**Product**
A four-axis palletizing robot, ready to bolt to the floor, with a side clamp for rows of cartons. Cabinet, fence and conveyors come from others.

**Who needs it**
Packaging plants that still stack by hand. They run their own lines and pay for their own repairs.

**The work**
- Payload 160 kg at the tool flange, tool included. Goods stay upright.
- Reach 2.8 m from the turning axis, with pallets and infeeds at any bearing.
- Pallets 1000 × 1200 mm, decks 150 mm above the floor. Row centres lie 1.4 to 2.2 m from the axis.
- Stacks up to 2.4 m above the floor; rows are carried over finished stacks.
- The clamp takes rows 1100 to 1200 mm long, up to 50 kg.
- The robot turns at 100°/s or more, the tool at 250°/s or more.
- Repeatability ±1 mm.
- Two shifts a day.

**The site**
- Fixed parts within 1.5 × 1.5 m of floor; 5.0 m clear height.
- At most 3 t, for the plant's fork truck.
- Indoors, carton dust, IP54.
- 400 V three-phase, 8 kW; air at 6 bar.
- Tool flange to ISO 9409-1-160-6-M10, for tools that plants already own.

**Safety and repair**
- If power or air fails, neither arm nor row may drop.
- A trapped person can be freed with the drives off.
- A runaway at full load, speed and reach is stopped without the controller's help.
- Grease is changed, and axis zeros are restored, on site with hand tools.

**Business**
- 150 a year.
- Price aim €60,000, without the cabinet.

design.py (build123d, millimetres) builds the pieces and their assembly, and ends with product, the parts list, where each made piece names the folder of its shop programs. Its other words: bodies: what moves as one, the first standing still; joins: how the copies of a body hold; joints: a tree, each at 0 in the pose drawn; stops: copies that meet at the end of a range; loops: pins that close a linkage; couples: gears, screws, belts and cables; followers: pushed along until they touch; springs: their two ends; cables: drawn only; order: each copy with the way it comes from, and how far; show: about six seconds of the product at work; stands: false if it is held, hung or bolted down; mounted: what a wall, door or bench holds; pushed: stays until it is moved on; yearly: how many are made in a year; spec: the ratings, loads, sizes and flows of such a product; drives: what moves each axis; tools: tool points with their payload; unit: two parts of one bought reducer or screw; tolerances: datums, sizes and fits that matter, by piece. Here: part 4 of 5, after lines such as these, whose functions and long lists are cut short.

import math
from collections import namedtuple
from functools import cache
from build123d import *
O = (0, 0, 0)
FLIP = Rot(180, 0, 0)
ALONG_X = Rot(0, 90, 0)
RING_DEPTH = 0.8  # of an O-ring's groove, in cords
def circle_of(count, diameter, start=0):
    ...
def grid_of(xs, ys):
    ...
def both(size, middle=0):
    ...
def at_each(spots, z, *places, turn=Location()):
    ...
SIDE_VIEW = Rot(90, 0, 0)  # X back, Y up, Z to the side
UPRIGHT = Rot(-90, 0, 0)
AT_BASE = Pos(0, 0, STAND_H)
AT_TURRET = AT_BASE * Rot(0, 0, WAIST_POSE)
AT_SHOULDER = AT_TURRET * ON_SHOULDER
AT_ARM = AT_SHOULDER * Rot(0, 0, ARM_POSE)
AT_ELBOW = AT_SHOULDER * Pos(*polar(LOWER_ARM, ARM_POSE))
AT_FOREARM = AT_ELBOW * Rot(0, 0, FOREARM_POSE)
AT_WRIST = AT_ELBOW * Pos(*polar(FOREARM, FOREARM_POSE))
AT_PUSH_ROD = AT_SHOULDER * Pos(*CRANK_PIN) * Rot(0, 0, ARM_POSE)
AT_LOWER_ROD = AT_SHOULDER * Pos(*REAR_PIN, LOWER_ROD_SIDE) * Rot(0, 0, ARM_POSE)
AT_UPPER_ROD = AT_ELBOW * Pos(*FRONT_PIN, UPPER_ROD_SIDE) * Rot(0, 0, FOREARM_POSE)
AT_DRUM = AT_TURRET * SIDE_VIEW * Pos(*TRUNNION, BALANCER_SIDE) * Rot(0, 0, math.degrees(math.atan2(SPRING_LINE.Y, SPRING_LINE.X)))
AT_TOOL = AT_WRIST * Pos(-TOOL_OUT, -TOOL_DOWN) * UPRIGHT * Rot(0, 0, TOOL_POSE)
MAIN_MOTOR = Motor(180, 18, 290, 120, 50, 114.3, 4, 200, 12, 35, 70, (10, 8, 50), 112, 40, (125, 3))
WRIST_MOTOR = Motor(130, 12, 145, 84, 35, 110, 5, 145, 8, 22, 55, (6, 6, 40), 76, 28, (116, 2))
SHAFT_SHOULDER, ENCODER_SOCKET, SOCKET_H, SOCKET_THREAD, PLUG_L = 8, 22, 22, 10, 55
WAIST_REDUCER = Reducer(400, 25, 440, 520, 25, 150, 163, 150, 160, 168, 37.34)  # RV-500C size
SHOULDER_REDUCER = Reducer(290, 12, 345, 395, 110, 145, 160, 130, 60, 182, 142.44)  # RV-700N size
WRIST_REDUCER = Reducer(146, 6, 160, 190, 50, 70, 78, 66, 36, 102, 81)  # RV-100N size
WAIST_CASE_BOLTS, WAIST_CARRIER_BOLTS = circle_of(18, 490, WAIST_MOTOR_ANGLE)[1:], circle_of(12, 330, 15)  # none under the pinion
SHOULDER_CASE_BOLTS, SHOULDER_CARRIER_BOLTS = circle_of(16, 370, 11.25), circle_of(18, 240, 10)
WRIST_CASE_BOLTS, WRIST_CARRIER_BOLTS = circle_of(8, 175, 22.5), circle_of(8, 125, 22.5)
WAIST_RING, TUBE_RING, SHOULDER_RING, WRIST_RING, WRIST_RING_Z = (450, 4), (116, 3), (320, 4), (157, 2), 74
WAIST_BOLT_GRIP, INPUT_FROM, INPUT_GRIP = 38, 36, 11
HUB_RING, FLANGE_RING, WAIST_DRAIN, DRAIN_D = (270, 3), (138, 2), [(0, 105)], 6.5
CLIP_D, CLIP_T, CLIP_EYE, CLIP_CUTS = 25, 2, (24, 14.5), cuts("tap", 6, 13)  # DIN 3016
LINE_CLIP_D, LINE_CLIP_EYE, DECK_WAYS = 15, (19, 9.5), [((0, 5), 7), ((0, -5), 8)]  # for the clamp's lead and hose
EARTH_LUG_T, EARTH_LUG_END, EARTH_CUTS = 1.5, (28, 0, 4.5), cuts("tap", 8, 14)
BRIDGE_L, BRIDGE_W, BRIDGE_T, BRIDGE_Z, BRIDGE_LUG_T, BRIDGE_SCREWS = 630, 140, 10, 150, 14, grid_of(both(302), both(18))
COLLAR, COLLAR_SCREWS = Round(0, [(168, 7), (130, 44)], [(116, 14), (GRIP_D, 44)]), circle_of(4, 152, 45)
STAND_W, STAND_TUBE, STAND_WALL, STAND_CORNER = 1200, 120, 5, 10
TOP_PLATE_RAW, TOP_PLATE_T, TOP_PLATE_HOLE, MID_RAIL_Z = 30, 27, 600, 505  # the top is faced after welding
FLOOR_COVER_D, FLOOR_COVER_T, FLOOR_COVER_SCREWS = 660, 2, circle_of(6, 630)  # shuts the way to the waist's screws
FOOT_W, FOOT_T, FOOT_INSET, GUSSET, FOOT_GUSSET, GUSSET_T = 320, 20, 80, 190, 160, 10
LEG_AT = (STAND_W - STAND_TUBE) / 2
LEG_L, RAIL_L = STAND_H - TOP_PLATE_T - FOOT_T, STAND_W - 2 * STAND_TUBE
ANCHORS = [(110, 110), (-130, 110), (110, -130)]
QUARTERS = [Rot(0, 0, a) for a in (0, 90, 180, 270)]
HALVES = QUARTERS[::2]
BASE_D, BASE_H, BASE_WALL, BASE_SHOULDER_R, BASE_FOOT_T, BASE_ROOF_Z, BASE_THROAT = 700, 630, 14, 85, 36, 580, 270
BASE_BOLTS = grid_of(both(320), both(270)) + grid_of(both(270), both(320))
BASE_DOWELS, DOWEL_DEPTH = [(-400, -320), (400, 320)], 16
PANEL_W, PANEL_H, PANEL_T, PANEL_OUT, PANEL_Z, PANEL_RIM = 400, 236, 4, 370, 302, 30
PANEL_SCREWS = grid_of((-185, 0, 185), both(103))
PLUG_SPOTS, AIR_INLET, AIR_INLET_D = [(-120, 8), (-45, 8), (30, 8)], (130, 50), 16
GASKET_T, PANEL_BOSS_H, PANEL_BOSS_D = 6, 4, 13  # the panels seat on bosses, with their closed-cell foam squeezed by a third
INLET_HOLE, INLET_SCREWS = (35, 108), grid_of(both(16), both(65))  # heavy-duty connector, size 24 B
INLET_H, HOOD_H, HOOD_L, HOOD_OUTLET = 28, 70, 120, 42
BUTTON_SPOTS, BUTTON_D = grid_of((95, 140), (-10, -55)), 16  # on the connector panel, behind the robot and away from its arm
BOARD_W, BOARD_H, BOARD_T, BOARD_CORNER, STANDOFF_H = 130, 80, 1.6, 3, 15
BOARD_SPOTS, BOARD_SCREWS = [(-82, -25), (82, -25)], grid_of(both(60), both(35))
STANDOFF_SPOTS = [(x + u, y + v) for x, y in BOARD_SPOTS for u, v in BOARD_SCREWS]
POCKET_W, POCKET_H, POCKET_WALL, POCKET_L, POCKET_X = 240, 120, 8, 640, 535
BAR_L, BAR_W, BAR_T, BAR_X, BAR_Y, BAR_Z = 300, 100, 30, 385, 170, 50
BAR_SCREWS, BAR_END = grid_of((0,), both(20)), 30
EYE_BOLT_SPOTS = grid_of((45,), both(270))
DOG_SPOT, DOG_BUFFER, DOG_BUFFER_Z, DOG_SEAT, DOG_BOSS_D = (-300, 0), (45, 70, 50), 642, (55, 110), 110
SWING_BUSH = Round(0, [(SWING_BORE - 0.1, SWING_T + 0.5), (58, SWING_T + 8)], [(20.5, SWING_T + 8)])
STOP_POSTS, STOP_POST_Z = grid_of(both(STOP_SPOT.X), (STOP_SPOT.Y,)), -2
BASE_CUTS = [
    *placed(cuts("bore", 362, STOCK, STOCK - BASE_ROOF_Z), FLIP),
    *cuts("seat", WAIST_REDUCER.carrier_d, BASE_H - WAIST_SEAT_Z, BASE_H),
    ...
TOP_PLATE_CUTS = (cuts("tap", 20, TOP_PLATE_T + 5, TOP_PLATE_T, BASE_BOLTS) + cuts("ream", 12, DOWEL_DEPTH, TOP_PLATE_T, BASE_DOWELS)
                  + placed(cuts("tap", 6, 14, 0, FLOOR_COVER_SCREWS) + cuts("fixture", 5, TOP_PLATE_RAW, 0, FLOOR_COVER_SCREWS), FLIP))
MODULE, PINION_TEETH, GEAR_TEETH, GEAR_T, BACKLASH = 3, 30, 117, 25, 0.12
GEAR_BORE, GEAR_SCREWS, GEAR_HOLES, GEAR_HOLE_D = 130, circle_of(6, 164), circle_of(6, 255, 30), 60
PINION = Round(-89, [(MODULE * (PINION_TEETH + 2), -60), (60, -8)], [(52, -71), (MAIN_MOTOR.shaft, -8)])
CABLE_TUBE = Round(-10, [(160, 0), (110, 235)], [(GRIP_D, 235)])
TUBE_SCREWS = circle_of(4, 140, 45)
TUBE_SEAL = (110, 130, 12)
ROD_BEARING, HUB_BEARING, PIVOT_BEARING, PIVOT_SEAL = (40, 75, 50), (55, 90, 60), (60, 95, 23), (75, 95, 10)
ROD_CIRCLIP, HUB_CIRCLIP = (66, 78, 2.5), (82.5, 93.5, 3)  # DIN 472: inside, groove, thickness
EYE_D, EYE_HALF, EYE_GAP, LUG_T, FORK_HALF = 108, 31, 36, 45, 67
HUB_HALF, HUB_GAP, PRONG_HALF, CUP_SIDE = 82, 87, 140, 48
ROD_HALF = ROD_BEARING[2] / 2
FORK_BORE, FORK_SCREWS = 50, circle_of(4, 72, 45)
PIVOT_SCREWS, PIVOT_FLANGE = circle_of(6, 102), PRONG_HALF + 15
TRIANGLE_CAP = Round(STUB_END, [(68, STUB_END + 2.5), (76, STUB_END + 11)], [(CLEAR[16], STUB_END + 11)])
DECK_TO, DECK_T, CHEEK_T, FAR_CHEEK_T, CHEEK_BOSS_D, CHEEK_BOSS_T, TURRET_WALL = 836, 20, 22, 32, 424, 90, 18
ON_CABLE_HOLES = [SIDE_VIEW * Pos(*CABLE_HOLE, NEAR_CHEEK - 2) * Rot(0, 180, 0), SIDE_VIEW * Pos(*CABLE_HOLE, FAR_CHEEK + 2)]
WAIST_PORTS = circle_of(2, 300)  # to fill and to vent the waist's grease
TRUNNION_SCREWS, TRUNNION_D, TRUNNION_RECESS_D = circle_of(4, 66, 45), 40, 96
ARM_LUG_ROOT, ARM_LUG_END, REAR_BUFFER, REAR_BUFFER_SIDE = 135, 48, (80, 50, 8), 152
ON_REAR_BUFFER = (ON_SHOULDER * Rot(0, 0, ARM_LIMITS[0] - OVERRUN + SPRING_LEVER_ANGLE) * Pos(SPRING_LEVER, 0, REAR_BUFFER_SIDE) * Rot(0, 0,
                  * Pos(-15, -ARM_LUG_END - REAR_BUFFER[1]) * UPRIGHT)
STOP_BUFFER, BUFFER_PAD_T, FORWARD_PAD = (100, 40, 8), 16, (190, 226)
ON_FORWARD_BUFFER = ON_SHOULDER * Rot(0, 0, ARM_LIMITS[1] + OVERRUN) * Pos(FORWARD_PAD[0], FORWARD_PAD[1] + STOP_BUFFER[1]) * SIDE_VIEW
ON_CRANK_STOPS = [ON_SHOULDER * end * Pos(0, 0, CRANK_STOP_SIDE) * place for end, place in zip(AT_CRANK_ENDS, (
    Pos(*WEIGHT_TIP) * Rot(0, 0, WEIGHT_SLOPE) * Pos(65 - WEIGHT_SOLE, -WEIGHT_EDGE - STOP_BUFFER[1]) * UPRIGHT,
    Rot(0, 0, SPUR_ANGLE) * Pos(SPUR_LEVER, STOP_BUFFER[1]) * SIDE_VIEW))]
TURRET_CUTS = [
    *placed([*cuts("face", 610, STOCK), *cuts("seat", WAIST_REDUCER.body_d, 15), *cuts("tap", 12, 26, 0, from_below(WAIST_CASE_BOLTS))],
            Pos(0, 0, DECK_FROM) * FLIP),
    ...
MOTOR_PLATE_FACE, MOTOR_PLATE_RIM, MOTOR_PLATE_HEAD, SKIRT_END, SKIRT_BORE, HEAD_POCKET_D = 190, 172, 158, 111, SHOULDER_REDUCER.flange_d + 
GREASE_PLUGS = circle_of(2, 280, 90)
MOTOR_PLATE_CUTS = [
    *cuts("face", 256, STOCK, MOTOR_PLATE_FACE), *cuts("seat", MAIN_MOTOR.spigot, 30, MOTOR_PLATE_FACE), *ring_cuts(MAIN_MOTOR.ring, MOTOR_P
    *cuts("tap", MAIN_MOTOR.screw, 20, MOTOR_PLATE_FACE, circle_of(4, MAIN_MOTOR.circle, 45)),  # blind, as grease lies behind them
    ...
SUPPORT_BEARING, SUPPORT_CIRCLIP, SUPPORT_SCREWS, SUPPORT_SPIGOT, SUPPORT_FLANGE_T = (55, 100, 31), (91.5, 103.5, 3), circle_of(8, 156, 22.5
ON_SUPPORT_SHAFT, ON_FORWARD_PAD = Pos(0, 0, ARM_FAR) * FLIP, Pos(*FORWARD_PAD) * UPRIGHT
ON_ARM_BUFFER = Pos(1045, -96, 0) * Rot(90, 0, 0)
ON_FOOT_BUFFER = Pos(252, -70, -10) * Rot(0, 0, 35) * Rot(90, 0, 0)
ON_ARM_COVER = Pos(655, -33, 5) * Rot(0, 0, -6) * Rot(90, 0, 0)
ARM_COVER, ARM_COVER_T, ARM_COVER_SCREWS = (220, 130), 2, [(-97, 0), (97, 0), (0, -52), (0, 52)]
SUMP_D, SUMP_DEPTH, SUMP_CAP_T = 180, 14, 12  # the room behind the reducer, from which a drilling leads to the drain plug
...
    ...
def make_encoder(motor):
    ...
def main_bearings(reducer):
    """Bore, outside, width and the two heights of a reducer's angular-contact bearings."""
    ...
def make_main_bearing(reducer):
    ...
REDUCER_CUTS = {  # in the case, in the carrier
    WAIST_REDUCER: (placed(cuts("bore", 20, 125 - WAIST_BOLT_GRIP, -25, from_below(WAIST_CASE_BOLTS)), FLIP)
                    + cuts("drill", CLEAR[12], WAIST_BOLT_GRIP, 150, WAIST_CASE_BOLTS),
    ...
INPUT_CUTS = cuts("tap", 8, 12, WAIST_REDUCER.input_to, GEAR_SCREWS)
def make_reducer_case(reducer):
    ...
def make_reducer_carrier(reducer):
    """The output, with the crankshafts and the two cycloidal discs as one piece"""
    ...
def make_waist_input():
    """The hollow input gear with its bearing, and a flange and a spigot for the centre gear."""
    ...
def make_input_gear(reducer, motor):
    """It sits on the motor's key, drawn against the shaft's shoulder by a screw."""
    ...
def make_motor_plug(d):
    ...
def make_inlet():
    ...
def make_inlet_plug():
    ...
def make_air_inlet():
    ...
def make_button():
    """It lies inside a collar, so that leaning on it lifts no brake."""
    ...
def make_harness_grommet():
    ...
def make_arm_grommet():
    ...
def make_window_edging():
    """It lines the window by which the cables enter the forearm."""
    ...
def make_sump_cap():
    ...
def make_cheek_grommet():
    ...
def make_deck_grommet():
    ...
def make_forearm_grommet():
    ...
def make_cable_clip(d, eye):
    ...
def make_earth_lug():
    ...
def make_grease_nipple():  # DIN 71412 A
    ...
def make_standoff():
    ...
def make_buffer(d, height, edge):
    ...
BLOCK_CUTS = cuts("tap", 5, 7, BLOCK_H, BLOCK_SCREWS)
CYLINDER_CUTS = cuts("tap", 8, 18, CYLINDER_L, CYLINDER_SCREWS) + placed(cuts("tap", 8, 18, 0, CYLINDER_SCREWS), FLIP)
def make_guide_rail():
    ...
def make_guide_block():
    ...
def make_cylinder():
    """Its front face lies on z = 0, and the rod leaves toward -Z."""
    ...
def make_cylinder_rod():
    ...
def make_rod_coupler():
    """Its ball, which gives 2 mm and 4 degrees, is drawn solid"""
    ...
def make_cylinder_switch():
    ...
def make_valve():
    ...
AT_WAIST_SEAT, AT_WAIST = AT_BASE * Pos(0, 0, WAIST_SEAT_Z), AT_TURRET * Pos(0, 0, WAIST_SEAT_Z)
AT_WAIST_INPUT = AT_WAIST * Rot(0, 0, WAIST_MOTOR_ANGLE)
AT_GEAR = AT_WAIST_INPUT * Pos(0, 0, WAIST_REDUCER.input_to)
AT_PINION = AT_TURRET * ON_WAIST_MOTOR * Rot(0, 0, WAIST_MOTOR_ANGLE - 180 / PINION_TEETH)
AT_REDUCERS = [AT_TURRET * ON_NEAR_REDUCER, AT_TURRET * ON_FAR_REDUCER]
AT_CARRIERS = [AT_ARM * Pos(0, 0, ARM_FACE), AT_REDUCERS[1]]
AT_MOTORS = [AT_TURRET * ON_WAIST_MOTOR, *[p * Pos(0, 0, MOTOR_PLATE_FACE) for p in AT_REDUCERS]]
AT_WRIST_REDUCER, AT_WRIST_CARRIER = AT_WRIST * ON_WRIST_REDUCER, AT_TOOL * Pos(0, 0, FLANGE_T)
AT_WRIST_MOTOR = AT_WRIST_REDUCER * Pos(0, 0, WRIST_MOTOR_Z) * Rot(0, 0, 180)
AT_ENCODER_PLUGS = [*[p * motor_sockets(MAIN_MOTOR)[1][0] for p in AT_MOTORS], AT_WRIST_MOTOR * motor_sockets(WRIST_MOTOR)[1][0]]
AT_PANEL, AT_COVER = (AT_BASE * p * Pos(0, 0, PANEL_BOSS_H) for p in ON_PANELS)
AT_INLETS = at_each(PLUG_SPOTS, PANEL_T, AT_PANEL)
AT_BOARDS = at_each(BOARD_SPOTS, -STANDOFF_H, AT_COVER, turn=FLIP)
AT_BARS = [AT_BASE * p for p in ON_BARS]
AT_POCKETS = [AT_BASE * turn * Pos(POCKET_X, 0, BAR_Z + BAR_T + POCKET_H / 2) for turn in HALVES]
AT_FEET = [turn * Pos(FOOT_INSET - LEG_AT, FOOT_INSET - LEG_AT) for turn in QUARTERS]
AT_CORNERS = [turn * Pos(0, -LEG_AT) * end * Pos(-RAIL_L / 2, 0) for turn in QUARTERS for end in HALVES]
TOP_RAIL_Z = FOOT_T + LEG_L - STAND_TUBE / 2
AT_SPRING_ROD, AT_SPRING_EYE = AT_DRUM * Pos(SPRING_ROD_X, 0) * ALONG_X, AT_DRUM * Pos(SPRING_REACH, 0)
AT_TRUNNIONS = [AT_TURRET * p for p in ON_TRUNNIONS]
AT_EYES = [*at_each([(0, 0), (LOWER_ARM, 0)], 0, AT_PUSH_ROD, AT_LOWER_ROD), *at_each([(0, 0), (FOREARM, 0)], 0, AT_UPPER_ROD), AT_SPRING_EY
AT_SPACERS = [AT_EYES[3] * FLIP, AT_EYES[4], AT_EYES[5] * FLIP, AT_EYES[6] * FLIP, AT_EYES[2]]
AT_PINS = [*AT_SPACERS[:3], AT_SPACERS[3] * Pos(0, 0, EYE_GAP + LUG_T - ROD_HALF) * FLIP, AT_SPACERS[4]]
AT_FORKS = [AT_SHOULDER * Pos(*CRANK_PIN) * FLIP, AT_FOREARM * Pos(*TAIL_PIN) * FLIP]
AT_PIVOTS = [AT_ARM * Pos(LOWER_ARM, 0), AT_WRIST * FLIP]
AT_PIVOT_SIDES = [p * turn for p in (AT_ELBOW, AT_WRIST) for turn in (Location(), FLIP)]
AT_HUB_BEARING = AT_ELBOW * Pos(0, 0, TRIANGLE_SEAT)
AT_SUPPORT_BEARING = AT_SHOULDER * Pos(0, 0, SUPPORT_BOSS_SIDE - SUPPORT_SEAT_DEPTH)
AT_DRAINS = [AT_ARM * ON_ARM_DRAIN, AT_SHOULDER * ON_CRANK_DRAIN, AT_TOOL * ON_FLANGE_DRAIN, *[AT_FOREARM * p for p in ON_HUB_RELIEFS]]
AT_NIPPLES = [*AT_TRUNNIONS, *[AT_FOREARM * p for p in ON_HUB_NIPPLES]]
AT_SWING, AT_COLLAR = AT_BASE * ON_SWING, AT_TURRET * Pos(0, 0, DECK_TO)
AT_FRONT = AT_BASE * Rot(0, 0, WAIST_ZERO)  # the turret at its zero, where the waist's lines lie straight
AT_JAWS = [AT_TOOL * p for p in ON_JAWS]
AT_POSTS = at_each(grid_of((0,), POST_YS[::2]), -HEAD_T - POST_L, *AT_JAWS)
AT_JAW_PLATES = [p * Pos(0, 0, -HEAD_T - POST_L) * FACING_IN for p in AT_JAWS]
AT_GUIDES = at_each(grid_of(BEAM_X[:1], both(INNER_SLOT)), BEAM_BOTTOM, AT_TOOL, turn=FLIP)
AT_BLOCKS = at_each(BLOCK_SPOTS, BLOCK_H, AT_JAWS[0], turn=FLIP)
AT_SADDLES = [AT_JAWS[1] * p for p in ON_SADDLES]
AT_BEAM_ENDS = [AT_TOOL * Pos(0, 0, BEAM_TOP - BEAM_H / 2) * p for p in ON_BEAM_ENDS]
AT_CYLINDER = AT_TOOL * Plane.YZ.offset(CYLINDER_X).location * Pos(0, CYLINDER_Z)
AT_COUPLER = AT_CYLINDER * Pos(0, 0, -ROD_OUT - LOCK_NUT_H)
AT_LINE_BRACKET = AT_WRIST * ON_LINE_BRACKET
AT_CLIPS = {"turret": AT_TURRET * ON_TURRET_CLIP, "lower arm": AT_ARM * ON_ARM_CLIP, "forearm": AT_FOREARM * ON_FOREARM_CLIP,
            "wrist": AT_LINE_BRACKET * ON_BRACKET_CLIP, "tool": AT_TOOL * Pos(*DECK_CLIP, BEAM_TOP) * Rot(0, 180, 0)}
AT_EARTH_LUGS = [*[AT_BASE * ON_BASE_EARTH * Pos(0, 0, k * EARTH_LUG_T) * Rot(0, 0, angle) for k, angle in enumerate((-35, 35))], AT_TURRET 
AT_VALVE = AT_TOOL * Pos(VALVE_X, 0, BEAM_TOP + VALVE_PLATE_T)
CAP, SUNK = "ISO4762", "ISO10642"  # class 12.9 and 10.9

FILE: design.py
SCREWS = {
    "Base bolt": (CAP, 20, 60), "Pocket screw": (CAP, 16, 55), "Panel screw": (CAP, 6, 16), "Inlet screw": (CAP, 4, 8), "Board screw": (CAP, 3, 8),
    "Waist case screw": (CAP, 12, 60), "Waist carrier screw": (CAP, 16, 55), "Tube screw": (CAP, 6, 20), "Gear screw": (CAP, 8, 35),
    "Pinion screw": (CAP, 10, 25), "Motor screw": (CAP, 12, 35), "Shoulder case screw": (CAP, 12, 70), "Shoulder carrier screw": (CAP, 16, 160),
    "Grease plug": (CAP, 8, 10), "Weight screw": (CAP, 16, 100), "Trunnion screw": (SUNK, 8, 25), "Drum cover screw": (CAP, 8, 30),
    "Spring plate screw": (CAP, 20, 60), "Pin screw": (SUNK, 12, 30), "Fork pin screw": (CAP, 12, 50), "Fork sleeve screw": (CAP, 6, 20),
    "Pivot sleeve screw": (CAP, 8, 30), "Elbow screw": (CAP, 16, 180), "Wrist pivot screw": (CAP, 16, 70), "Arm cover screw": (CAP, 6, 12),
    "Wrist case screw": (CAP, 8, 35), "Wrist motor screw": (CAP, 8, 25), "Flange screw": (CAP, 10, 30), "Clamp screw": (CAP, 10, 35),
    "Deck screw": (CAP, 8, 25), "Beam end screw": (CAP, 12, 30), "Hanger screw": (SUNK, 10, 35), "Cylinder screw": (CAP, 8, 35),
    "Guide rail screw": (CAP, 5, 20), "Guide block screw": (CAP, 5, 20), "Saddle screw": (CAP, 8, 55), "Jaw plate screw": (SUNK, 6, 16),
    "Shoulder input screw": (CAP, 10, 30), "Wrist input screw": (CAP, 6, 30),
    "Floor cover screw": (CAP, 6, 12), "Clip screw": (CAP, 6, 12), "Earth screw": (CAP, 8, 12), "Wrist grease plug": (CAP, 8, 10),
    "Valve plate screw": (CAP, 8, 16), "Valve screw": (CAP, 5, 40), "Hood screw": (CAP, 5, 8), "Hub screw": (SUNK, 8, 25),
    "Jaw head screw": (SUNK, 10, 35), "Brace screw": (CAP, 10, 60), "Collar screw": (CAP, 6, 16), "Bridge screw": (CAP, 8, 20),
    "Swing stop screw": (CAP, 20, 80), "Support shaft screw": (CAP, 10, 35), "Drain plug": (SUNK, 8, 16), "Waist drain plug": (CAP, 8, 10),
    "Floating hanger screw": (CAP, 10, 35), "Line bracket screw": (CAP, 6, 16),
}


def screws(name, spots, z, *places, turn=Location()):
    return [p * make_screw(name) for p in at_each(spots, z, *places, turn=turn)]


def on(piece, places, z=0):
    return [p * Pos(0, 0, z) * piece for p in places]


MIDDLE = [(0, 0)]

if __name__ == "__main__":
    assembly = Compound(children=[
        *on(make_stand_foot(), AT_FEET),  # Stand foot
        *on(make_stand_leg(), at_each([(-LEG_AT, -LEG_AT)], FOOT_T, *QUARTERS, turn=HALVES[1])),  # Stand leg
        *on(make_stand_rail(), [p * Pos(0, 0, z) * ALONG_X * HALVES[1] for z in (MID_RAIL_Z, TOP_RAIL_Z) for p in AT_CORNERS[::2]]),  # Stand rail
        *on(make_stand_gusset(), [p * Pos(0, 0, TOP_RAIL_Z - STAND_TUBE / 2) * UPRIGHT for p in AT_CORNERS], -GUSSET_T / 2),  # Stand gusset
        *on(make_foot_gusset(), [p * Pos(0, 0, FOOT_T) * SIDE_VIEW for p in AT_CORNERS], -GUSSET_T / 2),  # Foot gusset
        Pos(0, 0, FOOT_T + LEG_L) * make_stand_top(),  # Stand top-1
        Pos(0, 0, FOOT_T + LEG_L - FLOOR_COVER_T) * make_floor_cover(),  # Floor cover-1
        *screws("Floor cover screw", FLOOR_COVER_SCREWS, -TOP_PLATE_T - FLOOR_COVER_T, AT_BASE, turn=FLIP),  # Floor cover screw
        *on(make_anchor(), at_each(ANCHORS, FOOT_T, *AT_FEET)),  # Floor anchor
        AT_BASE * make_base(),  # Base-1
        *screws("Base bolt", BASE_BOLTS, BASE_FOOT_T - 1, AT_BASE),  # Base bolt

        *on(make_pin(12, 0, 50), at_each(BASE_DOWELS, -DOWEL_DEPTH, AT_BASE)),  # Base dowel
        *on(make_pocket_bar(), AT_BARS),  # Pocket bar
        *on(make_fork_pocket(), AT_POCKETS),  # Fork pocket
        *screws("Pocket screw", BAR_SCREWS, BAR_T, *AT_BARS),  # Pocket screw
        *on(make_eye_bolt(), at_each(EYE_BOLT_SPOTS, POCKET_H / 2, *AT_POCKETS)),  # Lifting eye
        *on(make_nut(20, 30, 18), at_each(EYE_BOLT_SPOTS, POCKET_H / 2 - POCKET_WALL, *AT_POCKETS, turn=FLIP)),  # Lifting eye nut
        *on(make_panel_gasket(), [AT_PANEL, AT_COVER], -(GASKET_T + PANEL_BOSS_H) / 2),  # Panel gasket
        AT_PANEL * make_connector_panel(),  # Connector panel-1
        AT_COVER * make_service_cover(),  # Service cover-1
        *screws("Panel screw", PANEL_SCREWS, PANEL_T, AT_PANEL, AT_COVER),  # Panel screw
        AT_INLETS[0] * make_inlet(),  # Drive supply socket-1
        AT_INLETS[0] * Pos(0, 0, INLET_H) * make_inlet_plug(),  # Drive supply plug-1
        *on(make_inlet(), AT_INLETS[1:]),  # Panel socket
        *on(make_inlet_plug(), AT_INLETS[1:], INLET_H),  # Panel plug
        *screws("Inlet screw", INLET_SCREWS, 4, *AT_INLETS),  # Inlet screw
        AT_PANEL * Pos(*AIR_INLET, PANEL_T) * make_air_inlet(),  # Air coupling-1
        *on(make_button(), at_each(BUTTON_SPOTS, PANEL_T, AT_PANEL)),  # Brake release button
        *on(make_nut(16, 21, 4), at_each([AIR_INLET, *BUTTON_SPOTS], -4, AT_PANEL)),  # Panel nut
        *on(make_standoff(), at_each(STANDOFF_SPOTS, -STANDOFF_H, AT_COVER)),  # Board standoff
        AT_BOARDS[0] * make_brake_release_board(),  # Brake release board-1
        AT_BOARDS[1] * make_encoder_battery_board(),  # Encoder battery board-1
        *screws("Board screw", STANDOFF_SPOTS, PANEL_T, AT_COVER) + screws("Board screw", BOARD_SCREWS, BOARD_T, *AT_BOARDS),  # Board screw

        AT_WAIST_SEAT * make_reducer_carrier(WAIST_REDUCER),  # Waist reducer carrier-1
        AT_WAIST * make_reducer_case(WAIST_REDUCER),  # Waist reducer case-1
        *on(make_main_bearing(WAIST_REDUCER), [AT_WAIST * Pos(0, 0, z) for z in main_bearings(WAIST_REDUCER)[3]]),  # Waist main bearing
        AT_WAIST_INPUT * make_waist_input(),  # Waist reducer input-1
        AT_WAIST * Pos(0, 0, WAIST_REDUCER.flange_to - 1.6) * make_o_ring(*WAIST_RING),  # Waist O-ring-1
        *screws("Waist case screw", WAIST_CASE_BOLTS, WAIST_REDUCER.flange_to - WAIST_BOLT_GRIP, AT_WAIST, turn=FLIP),  # Waist case screw
        *screws("Waist carrier screw", WAIST_CARRIER_BOLTS, BASE_ROOF_Z, AT_BASE, turn=FLIP),  # Waist carrier screw
        AT_WAIST_SEAT * make_cable_tube(),  # Cable tube-1
        AT_WAIST_SEAT * Pos(0, 0, 0.4 * TUBE_RING[1]) * make_o_ring(*TUBE_RING),  # Tube O-ring-1
        AT_BASE * Pos(0, 0, BRIDGE_Z - BRIDGE_T) * make_harness_bridge(),  # Harness bridge-1
        *screws("Bridge screw", BRIDGE_SCREWS, BRIDGE_Z - BRIDGE_T, AT_BASE, turn=FLIP),  # Bridge screw
        AT_FRONT * Pos(0, 0, BRIDGE_Z) * FLIP * make_harness_grommet(),  # Harness grommet-1
        AT_COLLAR * make_harness_collar(),  # Harness collar-1
        *screws("Collar screw", COLLAR_SCREWS, COLLAR.outside[0][1], AT_COLLAR),  # Collar screw
        AT_COLLAR * Pos(0, 0, COLLAR.outside[-1][1]) * FLIP * make_harness_grommet(),  # Harness grommet-2
        *screws("Tube screw", TUBE_SCREWS, CABLE_TUBE.start, AT_WAIST_SEAT, turn=FLIP),  # Tube screw
        AT_GEAR * make_centre_gear(),  # Centre gear-1
        *screws("Gear screw", GEAR_SCREWS, GEAR_T, AT_GEAR),  # Gear screw
        AT_PINION * make_waist_pinion(),  # Waist pinion-1
        AT_PINION * Pos(0, 0, PINION.bore[0][1]) * FLIP * make_pinion_washer(),  # Pinion washer-1
        *screws("Pinion screw", MIDDLE, PINION.bore[0][1] - 6, AT_PINION, turn=FLIP),  # Pinion screw
        AT_TURRET * make_turret(),  # Turret-1
        AT_TURRET * Pos(0, 0, DECK_TO - TUBE_SEAL[2]) * make_ring(*TUBE_SEAL),  # Tube lip seal-1
        AT_TURRET * Pos(*DOG_SPOT) * make_stop_dog(),  # Stop dog-1
        AT_TURRET * Pos(*DOG_SPOT, DOG_BUFFER_Z) * make_ring(*DOG_BUFFER),  # Waist buffer-1
        AT_SWING * make_swing_stop(),  # Swing stop-1
        AT_SWING * make_swing_stop_bush(),  # Swing stop bush-1
        *screws("Swing stop screw", MIDDLE, SWING_BUSH.outside[-1][1], AT_SWING),  # Swing stop screw
        *on(make_stop_post(), at_each(STOP_POSTS, STOP_POST_Z, AT_SWING)),  # Stop post
        AT_TURRET * ON_REAR_BUFFER * make_buffer(*REAR_BUFFER),  # Rear buffer-1
        AT_TURRET * ON_FORWARD_BUFFER * make_buffer(*STOP_BUFFER),  # Forward buffer-1
        *on(make_buffer(*STOP_BUFFER), [AT_TURRET * p for p in ON_CRANK_STOPS]),  # Crank stop buffer

        *on(make_motor(MAIN_MOTOR), AT_MOTORS),  # Main motor stator
        *on(make_rotor(MAIN_MOTOR), [AT_PINION, *AT_MOTORS[1:]]),  # Main motor rotor
        *on(make_brake(MAIN_MOTOR), AT_MOTORS),  # Main motor brake
        *on(make_encoder(MAIN_MOTOR), AT_MOTORS),  # Main motor encoder
        *on(make_o_ring(*MAIN_MOTOR.ring), AT_MOTORS, -RING_DEPTH * MAIN_MOTOR.ring[1] / 2),  # Motor O-ring
        *screws("Motor screw", circle_of(4, MAIN_MOTOR.circle, 45), MAIN_MOTOR.flange, *AT_MOTORS),  # Motor screw
        *on(make_motor_plug(MAIN_MOTOR.socket), [p * motor_sockets(MAIN_MOTOR)[0][0] for p in AT_MOTORS]),  # Power plug
        *on(make_motor_plug(ENCODER_SOCKET), AT_ENCODER_PLUGS),  # Encoder plug
        *on(make_reducer_case(SHOULDER_REDUCER), AT_REDUCERS),  # Shoulder reducer case
        *on(make_reducer_carrier(SHOULDER_REDUCER), AT_CARRIERS),  # Shoulder reducer carrier
        *on(make_main_bearing(SHOULDER_REDUCER), [p * Pos(0, 0, z) for p in AT_REDUCERS for z in main_bearings(SHOULDER_REDUCER)[3]]),  # Shoulder main bearing
        *on(make_input_gear(SHOULDER_REDUCER, MAIN_MOTOR), AT_REDUCERS),  # Shoulder reducer input
        *screws("Shoulder input screw", MIDDLE, -MAIN_MOTOR.shaft_l - INPUT_GRIP, *AT_MOTORS[1:], turn=FLIP),  # Shoulder input screw
        *on(make_o_ring(*SHOULDER_RING), AT_REDUCERS, SHOULDER_REDUCER.length - 1.4),  # Shoulder O-ring
        *on(make_motor_plate(), AT_REDUCERS),  # Motor plate
        *screws("Shoulder case screw", SHOULDER_CASE_BOLTS, MOTOR_PLATE_HEAD, *AT_REDUCERS),  # Shoulder case screw
        *screws("Shoulder carrier screw", SHOULDER_CARRIER_BOLTS, SHOULDER_REDUCER.carrier_l, *AT_CARRIERS),  # Shoulder carrier screw
        *screws("Grease plug", GREASE_PLUGS, 183, *AT_REDUCERS) + screws("Grease plug", WAIST_PORTS, DECK_TO, AT_TURRET),  # Grease plug
        *screws("Waist drain plug", WAIST_DRAIN, 0, AT_WAIST_SEAT, turn=FLIP),  # Waist drain plug

        AT_ARM * make_lower_arm(),  # Lower arm-1
        AT_ARM * ON_ARM_COVER * make_arm_cover(),  # Arm cover-1
        *screws("Arm cover screw", ARM_COVER_SCREWS, ARM_COVER_T, AT_ARM * ON_ARM_COVER),  # Arm cover screw
        AT_ARM * ON_ARM_BUFFER * make_buffer(110, 58, 18),  # Tail buffer-1
        AT_ARM * ON_FOOT_BUFFER * make_buffer(52, 42, 20),  # Crank buffer-1
        AT_ARM * ON_SUPPORT_SHAFT * make_crank_support_shaft(),  # Crank support shaft-1
        *screws("Support shaft screw", SUPPORT_SCREWS, SUPPORT_FLANGE_T, AT_ARM * ON_SUPPORT_SHAFT),  # Support shaft screw
        AT_SUPPORT_BEARING * make_inner_ring(*SUPPORT_BEARING),  # Support bearing inner ring-1
        AT_SUPPORT_BEARING * make_outer_ring(*SUPPORT_BEARING),  # Support bearing outer ring-1
        AT_SUPPORT_BEARING * Pos(0, 0, SUPPORT_BEARING[2]) * make_circlip(*SUPPORT_CIRCLIP),  # Support circlip-1
        AT_SHOULDER * make_crank(),  # Crank-1
        AT_SHOULDER * make_counterweight(),  # Counterweight-1
        AT_SHOULDER * ON_WEIGHT * Pos(0, 0, -15) * make_pin(12, 0, 28),  # Weight dowel-1
        *screws("Weight screw", WEIGHT_SCREWS, WEIGHT_GRIP, AT_SHOULDER * ON_WEIGHT),  # Weight screw
        AT_HUB_BEARING * make_inner_ring(*HUB_BEARING),  # Hub bearing inner ring-1
        AT_HUB_BEARING * make_outer_ring(*HUB_BEARING),  # Hub bearing outer ring-1
        AT_HUB_BEARING * Pos(0, 0, HUB_BEARING[2]) * make_circlip(*HUB_CIRCLIP),  # Hub circlip-1
        *on(make_o_ring(*HUB_RING), AT_CARRIERS, -RING_DEPTH * HUB_RING[1] / 2),  # Hub O-ring
        AT_CARRIERS[0] * Pos(0, 0, -SUMP_DEPTH - SUMP_CAP_T) * make_sump_cap(),  # Sealing cap-1
        *screws("Drain plug", MIDDLE, 0, *AT_DRAINS),  # Drain plug

        AT_DRUM * make_balancer_drum(),  # Balancer drum-1
        AT_DRUM * ON_DRUM_BACK * make_drum_cover(),  # Drum cover-1
        *screws("Drum cover screw", COVER_SCREWS, 14, AT_DRUM * ON_DRUM_BACK),  # Drum cover screw
        AT_DRUM * ALONG_X * make_rod_guide(),  # Rod guide-1
        *on(make_bush(*ROD_BUSH), [AT_DRUM * Pos(x, 0) * ALONG_X for x in ROD_BUSH_XS]),  # Rod bush
        AT_DRUM * Pos(DRUM_NOSE - ROD_WIPER[2], 0) * ALONG_X * make_ring(*ROD_WIPER),  # Rod wiper-1
        *on(make_bush(*TRUNNION_BUSH), [AT_DRUM, AT_DRUM * FLIP], DRUM_BOSS_HALF - TRUNNION_BUSH[2]),  # Trunnion bush
        *on(make_trunnion_pin(), AT_TRUNNIONS),  # Trunnion pin
        *screws("Trunnion screw", TRUNNION_SCREWS, 10, *AT_TRUNNIONS),  # Trunnion screw
        *on(make_grease_nipple(), AT_NIPPLES),  # Grease nipple
        AT_SPRING_ROD * make_balancer_rod(),  # Balancer rod-1
        AT_SPRING_ROD * make_spring_plate(),  # Spring plate-1
        *screws("Spring plate screw", MIDDLE, PISTON.start, AT_SPRING_ROD, turn=FLIP),  # Spring plate screw
        AT_SPRING_ROD * make_spring(*OUTER_SPRING),  # Outer spring-1
        AT_SPRING_ROD * make_spring(*MIDDLE_SPRING),  # Middle spring-1
        AT_SPRING_ROD * make_spring(*INNER_SPRING),  # Inner spring-1
        AT_SPRING_ROD * Pos(0, 0, SPRING_ROD_L + 24) * make_pin(20, -60, 0),  # Eye stud-1
        AT_SPRING_EYE * make_balancer_eye(),  # Balancer eye-1

        AT_FOREARM * make_forearm(),  # Forearm-1
        AT_PUSH_ROD * make_push_rod(),  # Push rod-1
        AT_LOWER_ROD * make_lower_rod(),  # Lower rod-1
        AT_UPPER_ROD * make_upper_rod(),  # Upper rod-1
        AT_ELBOW * make_triangle(),  # Triangle-1
        *on(make_inner_ring(*ROD_BEARING), AT_EYES, -ROD_HALF),  # Rod bearing inner ring
        *on(make_outer_ring(*ROD_BEARING), AT_EYES, -ROD_HALF),  # Rod bearing outer ring
        *on(make_circlip(*ROD_CIRCLIP), AT_EYES, ROD_HALF),  # Rod circlip
        *on(make_rod_pin(), AT_PINS[:4]),  # Rod pin
        AT_PINS[4] * make_lug_pin(),  # Lug pin-1
        *on(make_pin_spacer(), AT_SPACERS),  # Pin spacer
        *on(make_pin_cap(), [p * FLIP for p in AT_PINS], ROD_HALF),  # Pin cap
        *screws("Pin screw", MIDDLE, -ROD_HALF - 10, *AT_PINS, turn=FLIP),  # Pin screw
        *on(make_fork_pin(), AT_FORKS),  # Fork pin
        *on(make_fork_sleeve(), AT_FORKS),  # Fork sleeve
        *screws("Fork pin screw", MIDDLE, FORK_HALF + 10, *AT_FORKS),  # Fork pin screw
        *screws("Fork sleeve screw", FORK_SCREWS, FORK_HALF + 10, *AT_FORKS),  # Fork sleeve screw
        *on(make_pivot_shaft(), AT_PIVOTS),  # Pivot shaft
        *on(make_pivot_spacer(), AT_PIVOTS),  # Pivot spacer
        *on(make_inner_ring(*PIVOT_BEARING), AT_PIVOT_SIDES, CUP_SIDE),  # Pivot bearing inner ring
        *on(make_outer_ring(*PIVOT_BEARING), AT_PIVOT_SIDES, CUP_SIDE),  # Pivot bearing outer ring
        *on(make_ring(*PIVOT_SEAL), AT_PIVOT_SIDES, HUB_HALF - PIVOT_SEAL[2]),  # Pivot lip seal
        AT_PIVOTS[0] * make_triangle_stub(),  # Triangle stub shaft-1
        AT_PIVOTS[0] * make_triangle_cap(),  # Triangle cap-1
        AT_PIVOTS[1] * make_wrist_sleeve(),  # Wrist sleeve-1
        *screws("Pivot sleeve screw", PIVOT_SCREWS, PIVOT_FLANGE, *AT_PIVOTS),  # Pivot sleeve screw
        *screws("Elbow screw", MIDDLE, TRIANGLE_CAP.outside[-1][1], AT_PIVOTS[0]),  # Elbow screw
        *screws("Wrist pivot screw", MIDDLE, PIVOT_FLANGE, AT_PIVOTS[1]),  # Wrist pivot screw

        AT_WRIST * make_wrist_housing(),  # Wrist housing-1
        AT_WRIST_REDUCER * make_reducer_case(WRIST_REDUCER),  # Wrist reducer case-1
        AT_WRIST_REDUCER * Pos(0, 0, WRIST_RING_Z) * make_o_ring(*WRIST_RING),  # Wrist O-ring-1
        *screws("Wrist grease plug", MIDDLE, 0, *[AT_WRIST * p for p in ON_WRIST_PORTS]),  # Wrist grease plug
        AT_WRIST_CARRIER * make_reducer_carrier(WRIST_REDUCER),  # Wrist reducer carrier-1
        *on(make_main_bearing(WRIST_REDUCER), [AT_WRIST_REDUCER * Pos(0, 0, z) for z in main_bearings(WRIST_REDUCER)[3]]),  # Wrist main bearing
        AT_WRIST_REDUCER * HALVES[1] * make_input_gear(WRIST_REDUCER, WRIST_MOTOR),  # Wrist reducer input-1
        *screws("Wrist input screw", MIDDLE, -WRIST_MOTOR.shaft_l - INPUT_GRIP, AT_WRIST_MOTOR, turn=FLIP),  # Wrist input screw
        *screws("Wrist case screw", WRIST_CASE_BOLTS, WRIST_REDUCER.flange_from, AT_WRIST_REDUCER, turn=FLIP),  # Wrist case screw
        AT_WRIST_MOTOR * make_motor(WRIST_MOTOR),  # Wrist motor stator-1
        AT_WRIST_MOTOR * make_rotor(WRIST_MOTOR),  # Wrist motor rotor-1
        AT_WRIST_MOTOR * make_brake(WRIST_MOTOR),  # Wrist motor brake-1
        AT_WRIST_MOTOR * make_encoder(WRIST_MOTOR),  # Wrist motor encoder-1
        AT_WRIST_MOTOR * Pos(0, 0, -RING_DEPTH * WRIST_MOTOR.ring[1] / 2) * make_o_ring(*WRIST_MOTOR.ring),  # Wrist motor O-ring-1
        *screws("Wrist motor screw", circle_of(4, WRIST_MOTOR.circle, 45), WRIST_MOTOR.flange, AT_WRIST_MOTOR),  # Wrist motor screw
        AT_WRIST_MOTOR * motor_sockets(WRIST_MOTOR)[0][0] * make_motor_plug(WRIST_MOTOR.socket),  # Wrist motor plug-1
        AT_TOOL * make_tool_flange(),  # Tool flange-1
        AT_WRIST_CARRIER * Pos(0, 0, -RING_DEPTH * FLANGE_RING[1] / 2) * make_o_ring(*FLANGE_RING),  # Flange O-ring-1
        *screws("Flange screw", WRIST_CARRIER_BOLTS, 11, AT_TOOL, turn=FLIP),  # Flange screw

        AT_TOOL * make_clamp_hub(),  # Clamp hub-1
        *on(make_pin(10, 0, 20), at_each(TOOL_DOWEL, -11, AT_TOOL) + at_each(HUB_DOWEL, DECK_TOP - 11, AT_TOOL)),  # Clamp dowel
        AT_TOOL * Pos(0, 0, DECK_TOP) * make_spiral_tray(),  # Spiral tray-1
        AT_TOOL * Pos(0, 0, BEAM_TOP) * make_clamp_deck(),  # Clamp deck-1
        *screws("Clamp screw", TOOL_SCREWS, -HUB_GRIP, AT_TOOL, turn=FLIP),  # Clamp screw
        *screws("Hub screw", HUB_SCREWS, HUB_RIM_Z, AT_TOOL),  # Hub screw
        *on(make_clamp_beam(), at_each(grid_of((0,), both(BEAM_Y)), BEAM_TOP - BEAM_H / 2, AT_TOOL)),  # Clamp beam
        *screws("Deck screw", DECK_SCREWS, DECK_TOP, AT_TOOL),  # Deck screw
        *on(make_slot_nut(8), at_each(DECK_SCREWS, BEAM_TOP, AT_TOOL) + at_each(VALVE_PLATE_SCREWS, -VALVE_PLATE_T, AT_VALVE)
            + at_each(SADDLE_SCREWS, BLOCK_H, *AT_SADDLES, turn=FLIP), -SLOT_LIP),  # Slot nut
        *on(make_slot_nut(5), at_each(GUIDE_SCREWS, -SLOT_LIP, *AT_GUIDES)),  # Guide slot nut
        *on(make_beam_end_plate(), AT_BEAM_ENDS),  # Beam end plate
        *screws("Beam end screw", grid_of((0,), SLOTS), END_PLATE_T, *AT_BEAM_ENDS),  # Beam end screw
        *on(make_guide_rail(), AT_GUIDES),  # Guide rail
        *screws("Guide rail screw", GUIDE_SCREWS, GUIDE_H - 8.5, *AT_GUIDES),  # Guide rail screw
        *on(make_guide_block(), AT_BLOCKS),  # Guide block
        *screws("Guide block screw", BLOCK_SCREWS, BLOCK_H + HEAD_T, *AT_BLOCKS),  # Guide block screw
        AT_JAWS[0] * Pos(0, 0, -HEAD_T) * make_sliding_jaw_head(),  # Sliding jaw head-1
        AT_JAWS[1] * Pos(0, 0, -HEAD_T) * make_fixed_jaw_head(),  # Fixed jaw head-1
        *on(make_jaw_post(), AT_POSTS),  # Jaw post
        *on(make_middle_jaw_post(), AT_JAWS, -HEAD_T - POST_L),  # Middle jaw post
        *on(make_jaw_brace(), at_each(grid_of((POST_T,), POST_YS[::2]), -HEAD_T, *AT_JAWS, turn=UPRIGHT), -BRACE_T / 2),  # Jaw brace
        *screws("Jaw head screw", HEAD_SCREWS, 0, *AT_JAWS) + screws("Jaw head screw", HEAD_LUG_SCREWS, 0, AT_JAWS[0]),  # Jaw head screw
        *screws("Brace screw", POST_BACK_SCREWS, 0, *[p * ON_POST_BACK for p in AT_POSTS]),  # Brace screw
        *on(make_jaw_plate(), AT_JAW_PLATES),  # Jaw plate
        *screws("Jaw plate screw", JAW_SCREWS, JAW_T, *AT_JAW_PLATES),  # Jaw plate screw
        *on(make_jaw_pad(), AT_JAW_PLATES, JAW_T),  # Jaw pad

        AT_JAWS[0] * Pos(ROD_LUG_X, 0, -HEAD_T) * make_rod_lug(),  # Rod lug-1
        *on(make_jaw_saddle(), AT_SADDLES),  # Jaw saddle
        *screws("Saddle screw", SADDLE_SCREWS, -HEAD_T, *AT_SADDLES, turn=FLIP),  # Saddle screw
        AT_CYLINDER * make_cylinder(),  # Clamp cylinder-1
        AT_CYLINDER * make_cylinder_rod(),  # Clamp cylinder rod-1
        AT_COUPLER * make_rod_coupler(),  # Rod coupler-1
        *on(make_nut(16, 24, LOCK_NUT_H), [AT_COUPLER, AT_COUPLER * Pos(0, 0, -COUPLER_L - LOCK_NUT_H)]),  # Rod lock nut
        *on(make_cylinder_switch(), [AT_CYLINDER * Pos(0, 2 - CYLINDER_W / 2, z) * SIDE_VIEW * QUARTERS[1] for z in SWITCH_SPOTS]),  # Cylinder switch
        *on(make_cylinder_hanger(), [AT_CYLINDER * Pos(0, 0, z) for z in (-HANGER_T, CYLINDER_L)]),  # Cylinder hanger
        *screws("Hanger screw", HANGER_SCREWS, DECK_TOP, AT_TOOL),  # Hanger screw
        *on(make_ring(*HANGER_WASHER), at_each(FLOATING_SCREWS, DECK_TOP, AT_TOOL)),  # Hanger washer
        *screws("Floating hanger screw", FLOATING_SCREWS, DECK_TOP + HANGER_WASHER[2], AT_TOOL),  # Floating hanger screw
        *screws("Cylinder screw", CYLINDER_SCREWS, HANGER_T, AT_CYLINDER * FLIP, AT_CYLINDER * Pos(0, 0, CYLINDER_L)),  # Cylinder screw
        AT_VALVE * Pos(0, 0, -VALVE_PLATE_T) * make_valve_plate(),  # Valve plate-1
        *screws("Valve plate screw", VALVE_PLATE_SCREWS, 0, AT_VALVE),  # Valve plate screw
        AT_VALVE * make_valve(),  # Solenoid valve-1
        *screws("Valve screw", VALVE_SCREWS, VALVE_H, AT_VALVE),  # Valve screw
        AT_VALVE * make_valve_hood(),  # Valve hood-1
        *screws("Hood screw", HOOD_SCREWS, HOOD_T, AT_VALVE),  # Hood screw

        *on(make_cheek_grommet(), [AT_TURRET * p for p in ON_CABLE_HOLES]),  # Cheek grommet
        AT_FOREARM * ON_FOREARM_OUTLET * make_forearm_grommet(),  # Forearm grommet-1
        *on(make_arm_grommet(), [AT_ARM * p for p in ON_ARM_WINDOWS]),  # Arm grommet
        AT_FOREARM * make_window_edging(),  # Window edging-1
        *on(make_cable_clip(CLIP_D, CLIP_EYE), list(AT_CLIPS.values())[:3]),  # Cable clip
        *on(make_cable_clip(LINE_CLIP_D, LINE_CLIP_EYE), list(AT_CLIPS.values())[3:]),  # Line clip
        AT_LINE_BRACKET * make_line_bracket(),  # Line bracket-1
        *screws("Line bracket screw", LINE_BRACKET_SCREWS, -LINE_BRACKET_T, AT_LINE_BRACKET, turn=FLIP),  # Line bracket screw
        AT_TOOL * Pos(*LINE_OUTLET, BEAM_TOP) * make_deck_grommet(),  # Deck grommet-1
        *screws("Clip screw", MIDDLE, CLIP_T, *AT_CLIPS.values()),  # Clip screw
        *on(make_earth_lug(), AT_EARTH_LUGS),  # Earth lug
        *screws("Earth screw", MIDDLE, EARTH_LUG_T, *AT_EARTH_LUGS[1:]),  # Earth screw
    ])


# ======== The product
def point(place, *local):
    return [round(v, 3) for v in (place * Pos(*local or O)).position]


def way(place, *local):
    return [round(v, 6) for v in (place * Pos(*local or (0, 0, 1))).position - place.position]


def back(direction):
    return [-v for v in direction]


def copies(name, first, last=None):
    """Copies 1 to first, or first to last."""
    return [f"{name}-{k}" for k in (range(first, last + 1) if last else range(1, first + 1))]


def each(number, *names):
    return [f"{name}-{number}" for name in names]


def made(material, finish, *names, **words):
    return {name: {"folder": name.lower().replace(" ", "_"), "material": material, "finish": finish, **words} for name in names}


def bought(what, finish, material, grams, **words):
    return {"bought": what, "finish": finish, "material": material, "grams": grams, **words}


def tapped(features):
    return [{"male": False, "d": f.d, "pitch": pitch_of(f), "from": point(Pos(f.at)), "to": point(Pos(f.at + f.way * f.depth))} for f in features if "tap" in f.kind]


def thread(male, d, pitch, z0, z1, place=Location()):
    return [{"male": male, "d": d, "pitch": pitch, "from": point(place, 0, 0, z0), "to": point(place, 0, 0, z1)}]


def socket_threads(motor):
    return [t for place, d in motor_sockets(motor) for t in thread(True, d, 1.5, 0, -SOCKET_THREAD, place)]


RED, BLACK, GREEN, GREY, SILVER = "#7c1a1e paint", "#17181b paint", "#2f6b55 paint", "#3a3d44 paint", "aluminium"
MAIN_SERVO = "AC servo motor, 180 frame, 400 V 7.5 kW, 3000 rpm at most, 48 N m up to half that, with shaft seal, 24 V brake 72 N m, absolute encoder and thermal protector"
WRIST_SERVO = "AC servo motor, 130 frame, 400 V 2 kW, 4500 rpm at most, 7.7 N m up to 2500, with shaft seal, 24 V brake 12 N m, absolute encoder and thermal protector"
WAIST_UNIT = "hollow cycloidal reducer, RV-500C size, 37.34:1, 4900 N m, with an M8 grease outlet in its carrier"
SHOULDER_UNIT = "cycloidal reducer, RV-700N size, 142.44:1, 7000 N m"
WRIST_UNIT = "cycloidal reducer, RV-100N size, 81:1, 1000 N m"
ROD_UNIT = "sealed double-row tapered roller bearing 40 x 75 x 50"
HUB_UNIT = "sealed double-row tapered roller bearing 55 x 90 x 60"
PIVOT_UNIT = "tapered roller bearing 32012, 60 x 95 x 23"
SUPPORT_UNIT = "sealed spherical roller bearing BS2-2211-2RS, 55 x 100 x 31"
GUIDE_UNIT = "profile rail guide HGR20 with HGH20CA blocks"
SCREW_EXTRAS = {  # locked where alone on an axis or short in the grip; sealed where grease stands behind
    **dict.fromkeys(("Pinion screw", "Shoulder input screw", "Wrist input screw", "Gear screw", "Elbow screw", "Wrist pivot screw", "Pin screw", "Fork pin screw",
                     "Spring plate screw", "Trunnion screw", "Weight screw", "Beam end screw", "Valve plate screw", "Hood screw", "Arm cover screw",
                     "Floor cover screw", "Clip screw", "Jaw head screw", "Brace screw", "Hub screw", "Swing stop screw", "Support shaft screw",
                     "Line bracket screw"), ", with thread lock"),
    **dict.fromkeys(("Shoulder carrier screw", "Flange screw", "Grease plug", "Wrist grease plug", "Drain plug", "Waist drain plug"),
                    ", with sealant on the thread and under the head"),
    "Earth screw": ", serrated under the head",
}
CYLINDER_UNIT = "pneumatic cylinder ISO 15552, bore 63, stroke 250, 6 bar, cushioned, with two flow-control elbows, the rod side's with a button that vents it, and two reed switches"
POWER_CONNECTOR_UNIT = "keyed heavy-duty modular connector, size 24 B, with locking levers: ten contacts 1000 V 70 A and eight of 400 V 16 A"
CONNECTOR_UNIT = "keyed heavy-duty signal connector, size 24 B, 64 contacts 250 V 10 A, with locking levers"

PIECES = {
    **made("mild steel S235", GREEN, "Stand foot", "Stand leg", "Stand rail", "Stand gusset", "Foot gusset", "Stand top"),
    **made("mild steel S235", BLACK, "Pocket bar", "Fork pocket", "Line bracket"),
    **made("structural steel S355", "blackened steel", "Stop dog"),
    **made("alloy steel 42CrMo4", "blackened steel", "Stop post", "Crank support shaft"),
    **made("mild steel S235", GREY, "Connector panel", "Service cover"),
    **made("steel DC01", GREEN, "Floor cover"),
    **made("steel DC01", RED, "Arm cover"),
    **made("foam", "black rubber", "Panel gasket"),
    **made("rubber NBR", "grey rubber", "Jaw pad"),
    **made("FR4", "green plastic", "Brake release board", "Encoder battery board"),
    **made("ductile iron", BLACK, "Base"),
    **made("ductile iron", RED, "Turret", "Crank", "Push rod", "Lower rod", "Upper rod", "Triangle", "Balancer drum"),
    **made("cast iron", RED, "Motor plate"),
    **made("mild steel S235", RED, "Counterweight"),
    **made("aluminium A356", RED, "Lower arm", "Forearm", "Wrist housing"),
    **made("alloy steel 42CrMo4", "steel", "Centre gear", "Waist pinion"),
    **made("alloy steel 42CrMo4", RED, "Rod pin", "Lug pin", "Fork pin", "Pivot shaft", "Triangle stub shaft", "Trunnion pin"),
    **made("steel C45", RED, "Pin cap", "Fork sleeve", "Wrist sleeve", "Triangle cap", "Tool flange", "Balancer eye"),
    **made("steel C45", "blackened steel", "Pinion washer", "Pin spacer", "Pivot spacer", "Spring plate", "Rod guide", "Swing stop", "Swing stop bush"),
    **made("hardened shaft steel", "steel", "Balancer rod"),
    **made("spring steel", "blackened steel", "Outer spring", "Middle spring", "Inner spring"),
    **made("aluminium 6061-T6", RED, "Drum cover"),
    **made("aluminium 6061-T6", "dark grey aluminium", "Cable tube", "Harness collar"),
    **made("aluminium 6063-T6", SILVER, "Clamp beam"),
    **made("aluminium 6061-T6", SILVER, "Clamp hub", "Clamp deck", "Cylinder hanger", "Sliding jaw head", "Fixed jaw head", "Jaw post", "Jaw brace",
           "Middle jaw post", "Rod lug", "Jaw saddle"),
    **made("aluminium 5052-H32", SILVER, "Beam end plate", "Jaw plate", "Valve plate", "Valve hood", "Harness bridge", "Spiral tray"),
    **{name: {"bought": f"{standard} M{d}x{length}" + SCREW_EXTRAS.get(name, ""), "finish": "blackened steel"}
       for name, (standard, d, length) in SCREWS.items()},
    "Main motor stator": bought(MAIN_SERVO, BLACK, "steel", 24000, threads=socket_threads(MAIN_MOTOR)),
    "Main motor rotor": bought(MAIN_SERVO, "steel", "steel", 11000, threads=tapped(shaft_end_cuts(MAIN_MOTOR))),
    "Main motor brake": bought(MAIN_SERVO, "zinc steel", "steel", 4500),
    "Main motor encoder": bought(MAIN_SERVO, "blue plastic", "PA6", 150),
    "Wrist motor stator": bought(WRIST_SERVO, BLACK, "steel", 7000, threads=socket_threads(WRIST_MOTOR)),
    "Wrist motor rotor": bought(WRIST_SERVO, "steel", "steel", 2800, threads=tapped(shaft_end_cuts(WRIST_MOTOR))),
    "Wrist motor brake": bought(WRIST_SERVO, "zinc steel", "steel", 1300),
    "Wrist motor encoder": bought(WRIST_SERVO, "blue plastic", "PA6", 150),
    "Waist reducer case": bought(WAIST_UNIT, BLACK, "steel", 62000),
    "Waist reducer carrier": bought(WAIST_UNIT, "steel", "steel", 80000, threads=tapped(REDUCER_CUTS[WAIST_REDUCER][1])),
    "Waist reducer input": bought(WAIST_UNIT, "steel", "steel", 8000, threads=tapped(INPUT_CUTS)),
    "Waist main bearing": bought(WAIST_UNIT, "chrome", "steel", 3000),
    "Shoulder reducer case": bought(SHOULDER_UNIT, "blackened steel", "steel", 39000),
    "Shoulder reducer carrier": bought(SHOULDER_UNIT, "steel", "steel", 57000),
    "Shoulder reducer input": bought(SHOULDER_UNIT, "steel", "steel", 2400),
    "Shoulder main bearing": bought(SHOULDER_UNIT, "chrome", "steel", 2000),
    "Wrist reducer case": bought(WRIST_UNIT, "blackened steel", "steel", 3400),
    "Wrist reducer carrier": bought(WRIST_UNIT, "steel", "steel", 7500, threads=tapped(REDUCER_CUTS[WRIST_REDUCER][1])),
    "Wrist reducer input": bought(WRIST_UNIT, "steel", "steel", 340),
    "Wrist main bearing": bought(WRIST_UNIT, "chrome", "steel", 300),
    "Rod bearing inner ring": bought(ROD_UNIT, "steel", "steel", 420),
    "Rod bearing outer ring": bought(ROD_UNIT, "steel", "steel", 560),
    "Hub bearing inner ring": bought(HUB_UNIT, "steel", "steel", 640),
    "Hub bearing outer ring": bought(HUB_UNIT, "steel", "steel", 800),
    "Pivot bearing inner ring": bought(PIVOT_UNIT, "steel", "steel", 300),
    "Pivot bearing outer ring": bought(PIVOT_UNIT, "steel", "steel", 300),
    "Support bearing inner ring": bought(SUPPORT_UNIT, "steel", "steel", 400),
    "Support bearing outer ring": bought(SUPPORT_UNIT, "steel", "steel", 600),
    "Support circlip": bought("internal circlip DIN 472 100 x 3", "blackened steel", "spring steel", 42, flexible=True),
    "Rod circlip": bought("internal circlip DIN 472 75 x 2.5", "blackened steel", "spring steel", 19, flexible=True),
    "Hub circlip": bought("internal circlip DIN 472 90 x 3", "blackened steel", "spring steel", 31, flexible=True),
    "Pivot lip seal": bought("shaft seal DIN 3760 75 x 95 x 10", "black rubber", "rubber NBR", 45),
    "Tube lip seal": bought("shaft seal DIN 3760 110 x 130 x 12", "black rubber", "rubber NBR", 75),
    "Rod bush": bought("self-lubricating bronze bush with graphite plugs, ISO 4379 40 x 50 x 40", "bronze", "phosphor bronze", 225),
    "Rod wiper": bought("metal-cased rod wiper ISO 6195 B 40 x 50 x 7", "black rubber", "rubber NBR", 14),
    "Grease nipple": bought("grease nipple DIN 71412 A M6", "zinc steel", "steel", 3, threads=thread(True, 6, 1, 0, -5.5)),
    "Trunnion bush": bought("self-lubricating bronze bush with graphite plugs, ISO 4379 40 x 50 x 20", "bronze", "phosphor bronze", 112),
    **{name: {"bought": "ORING {}x{}".format(*size)} for name, size in (
        ("Waist O-ring", WAIST_RING), ("Tube O-ring", TUBE_RING), ("Shoulder O-ring", SHOULDER_RING), ("Wrist O-ring", WRIST_RING),
        ("Motor O-ring", MAIN_MOTOR.ring), ("Wrist motor O-ring", WRIST_MOTOR.ring), ("Hub O-ring", HUB_RING), ("Flange O-ring", FLANGE_RING))},
    "Base dowel": {"bought": "ISO2338 12x50"},
    "Weight dowel": {"bought": "ISO2338 12x28"},
    "Clamp dowel": {"bought": "ISO2338 10x20"},
    "Eye stud": {"bought": "ROD M20x60, with thread lock"},
    "Lifting eye nut": {"bought": "ISO4032 M20"},
    "Hanger washer": {"bought": "ISO7089 M10"},
    "Rod lock nut": {"bought": "ISO4035 M16x1.5"},
    "Lifting eye": bought("lifting eye bolt DIN 580 M20", "blackened steel", "steel", 450, threads=thread(True, 20, 2.5, 0, -30)),
    "Floor anchor": bought("bonded floor anchor M20 with nut and washer", "zinc steel", "steel", 200),
    "Tail buffer": bought("polyurethane buffer 110 x 58 with M12 stud", "#d9cdb0 plastic", "TPU", 600, threads=thread(True, 12, 1.75, 0, -20)),
    "Crank buffer": bought("polyurethane buffer 52 x 42 with M12 stud", "black rubber", "TPU", 120, threads=thread(True, 12, 1.75, 0, -20)),
    "Rear buffer": bought("polyurethane buffer 80 x 50 with M12 stud", "black rubber", "TPU", 340, threads=thread(True, 12, 1.75, 0, -20)),
    **{name: bought("polyurethane buffer 100 x 40, 95 Shore A, with M12 stud", "black rubber", "TPU", 420, threads=thread(True, 12, 1.75, 0, -20))
       for name in ("Forward buffer", "Crank stop buffer")},
    "Waist buffer": bought("polyurethane ring buffer 45 x 70 x 50, 92 Shore A", "black rubber", "TPU", 135),
    "Sealing cap": bought("steel-cored rubber end cap seal 180 x 12", "black rubber", "rubber NBR", 300),
    "Power plug": bought("keyed round motor plug M40, size 1.5, 630 V 75 A", "zinc steel", "zinc", 300, threads=thread(False, MAIN_MOTOR.socket, 1.5, -SOCKET_THREAD, 0.5)),
    "Encoder plug": bought("keyed round screened encoder plug M22", "zinc steel", "zinc", 80, threads=thread(False, ENCODER_SOCKET, 1.5, -SOCKET_THREAD, 0.5)),
    "Wrist motor plug": bought("keyed round motor plug M28, 600 V 20 A", "zinc steel", "zinc", 120, threads=thread(False, WRIST_MOTOR.socket, 1.5, -SOCKET_THREAD, 0.5)),
    "Panel socket": bought(CONNECTOR_UNIT, "light grey paint", "aluminium A380", 320),
    "Panel plug": bought(CONNECTOR_UNIT, "light grey paint", "aluminium A380", 450),
    "Drive supply socket": bought(POWER_CONNECTOR_UNIT, "light grey paint", "aluminium A380", 480),
    "Drive supply plug": bought(POWER_CONNECTOR_UNIT, "light grey paint", "aluminium A380", 620),
    "Air coupling": bought("bulkhead air coupling M16 x 1", "chrome", "brass C360", 150, threads=thread(True, AIR_INLET_D, 1, 0, -22)),
    "Brake release button": bought("sealed push button 16 mm with guard collar, 24 V 3 A", "blackened steel", "stainless steel 304", 25, threads=thread(True, BUTTON_D, 1, 0, -16)),
    "Panel nut": bought("panel nut M16 x 1", "chrome", "brass C360", 6, threads=thread(False, 16, 1, 0, 4)),
    "Harness grommet": bought("split cable grommet, 11 ways, for a 100 mm bore", "black rubber", "rubber NBR", 300),
    "Arm grommet": bought("open cable grommet for a 90 mm hole", "black rubber", "rubber NBR", 75),
    "Window edging": bought("rubber edge protection strip, 310 long", "black rubber", "rubber NBR", 40),
    "Cheek grommet": bought("split cable grommet, 4 ways, for a 76 mm hole", "black rubber", "rubber NBR", 140),
    "Forearm grommet": bought("split cable grommet, 2 ways, for a 63 mm hole", "black rubber", "rubber NBR", 70),
    "Cable clip": bought("rubber-lined cable clamp DIN 3016, 25 x 16", "zinc steel", "steel", 20),
    "Line clip": bought("rubber-lined cable clamp DIN 3016, 15 x 16", "zinc steel", "steel", 14),
    "Deck grommet": bought("split cable grommet, 2 ways, for a 25 mm hole", "black rubber", "rubber NBR", 9),
    "Earth lug": bought("crimped ring terminal M8, 10 mm2", "zinc steel", "copper", 8),
    "Board standoff": bought("hexagon spacer M3 x 15", "brass", "brass C360", 2.4, threads=thread(False, 3, 0.5, 0, STANDOFF_H)),
    "Slot nut": bought("slot nut M8 for a 10 mm slot", "zinc steel", "steel", 20, threads=thread(False, 8, 1.25, 4, -7)),
    "Guide slot nut": bought("slot nut M5 for a 10 mm slot", "zinc steel", "steel", 22, threads=thread(False, 5, 0.8, 4, -7)),
    "Guide rail": bought(GUIDE_UNIT, "steel", "steel", 930),
    "Guide block": bought(GUIDE_UNIT, "steel", "steel", 380, threads=tapped(BLOCK_CUTS)),
    "Clamp cylinder": bought(CYLINDER_UNIT, SILVER, "aluminium 6063-T6", 2500, threads=tapped(CYLINDER_CUTS)),
    "Clamp cylinder rod": bought(CYLINDER_UNIT, "chrome", "steel", 1200, threads=thread(True, 16, 1.5, -ROD_OUT, -ROD_OUT - ROD_THREAD)),
    "Rod coupler": bought("self-aligning rod coupler M16 x 1.5", "zinc steel", "steel", 700,
                          threads=thread(False, 16, 1.5, 0, -ROD_THREAD) + thread(True, 16, 1.5, -COUPLER_L, -COUPLER_L - ROD_THREAD)),
    "Cylinder switch": bought(CYLINDER_UNIT, "black plastic", "PA6", 5),
    "Solenoid valve": bought("5/2 double solenoid valve 24 V 3 W, with push-in elbows, silencers, check valve, pressure switch and two sensor inputs",
                             GREY, "aluminium A380", 420),
}
for name, features in {
    "Base": BASE_CUTS, "Stand top": TOP_PLATE_CUTS, "Turret": TURRET_CUTS, "Motor plate": MOTOR_PLATE_CUTS, "Lower arm": ARM_CUTS, "Forearm": FOREARM_CUTS,
    "Crank": CRANK_CUTS, "Wrist housing": WRIST_CUTS, "Balancer drum": DRUM_CUTS, "Tool flange": TOOL_FLANGE_CUTS + FLANGE_DRAIN_CUTS, "Rod lug": ROD_LUG_CUTS,
}.items():
    PIECES[name]["threads"] = tapped(features)


def motor_parts(name, k):
    return each(k, f"{name} stator", f"{name} rotor", f"{name} brake", f"{name} encoder")


def reducer_parts(name, k):
    return each(k, f"{name} reducer case", f"{name} reducer carrier") + copies(f"{name} main bearing", 2 * k - 1, 2 * k)


def rings(name, k):
    return each(k, f"{name} bearing inner ring", f"{name} bearing outer ring")
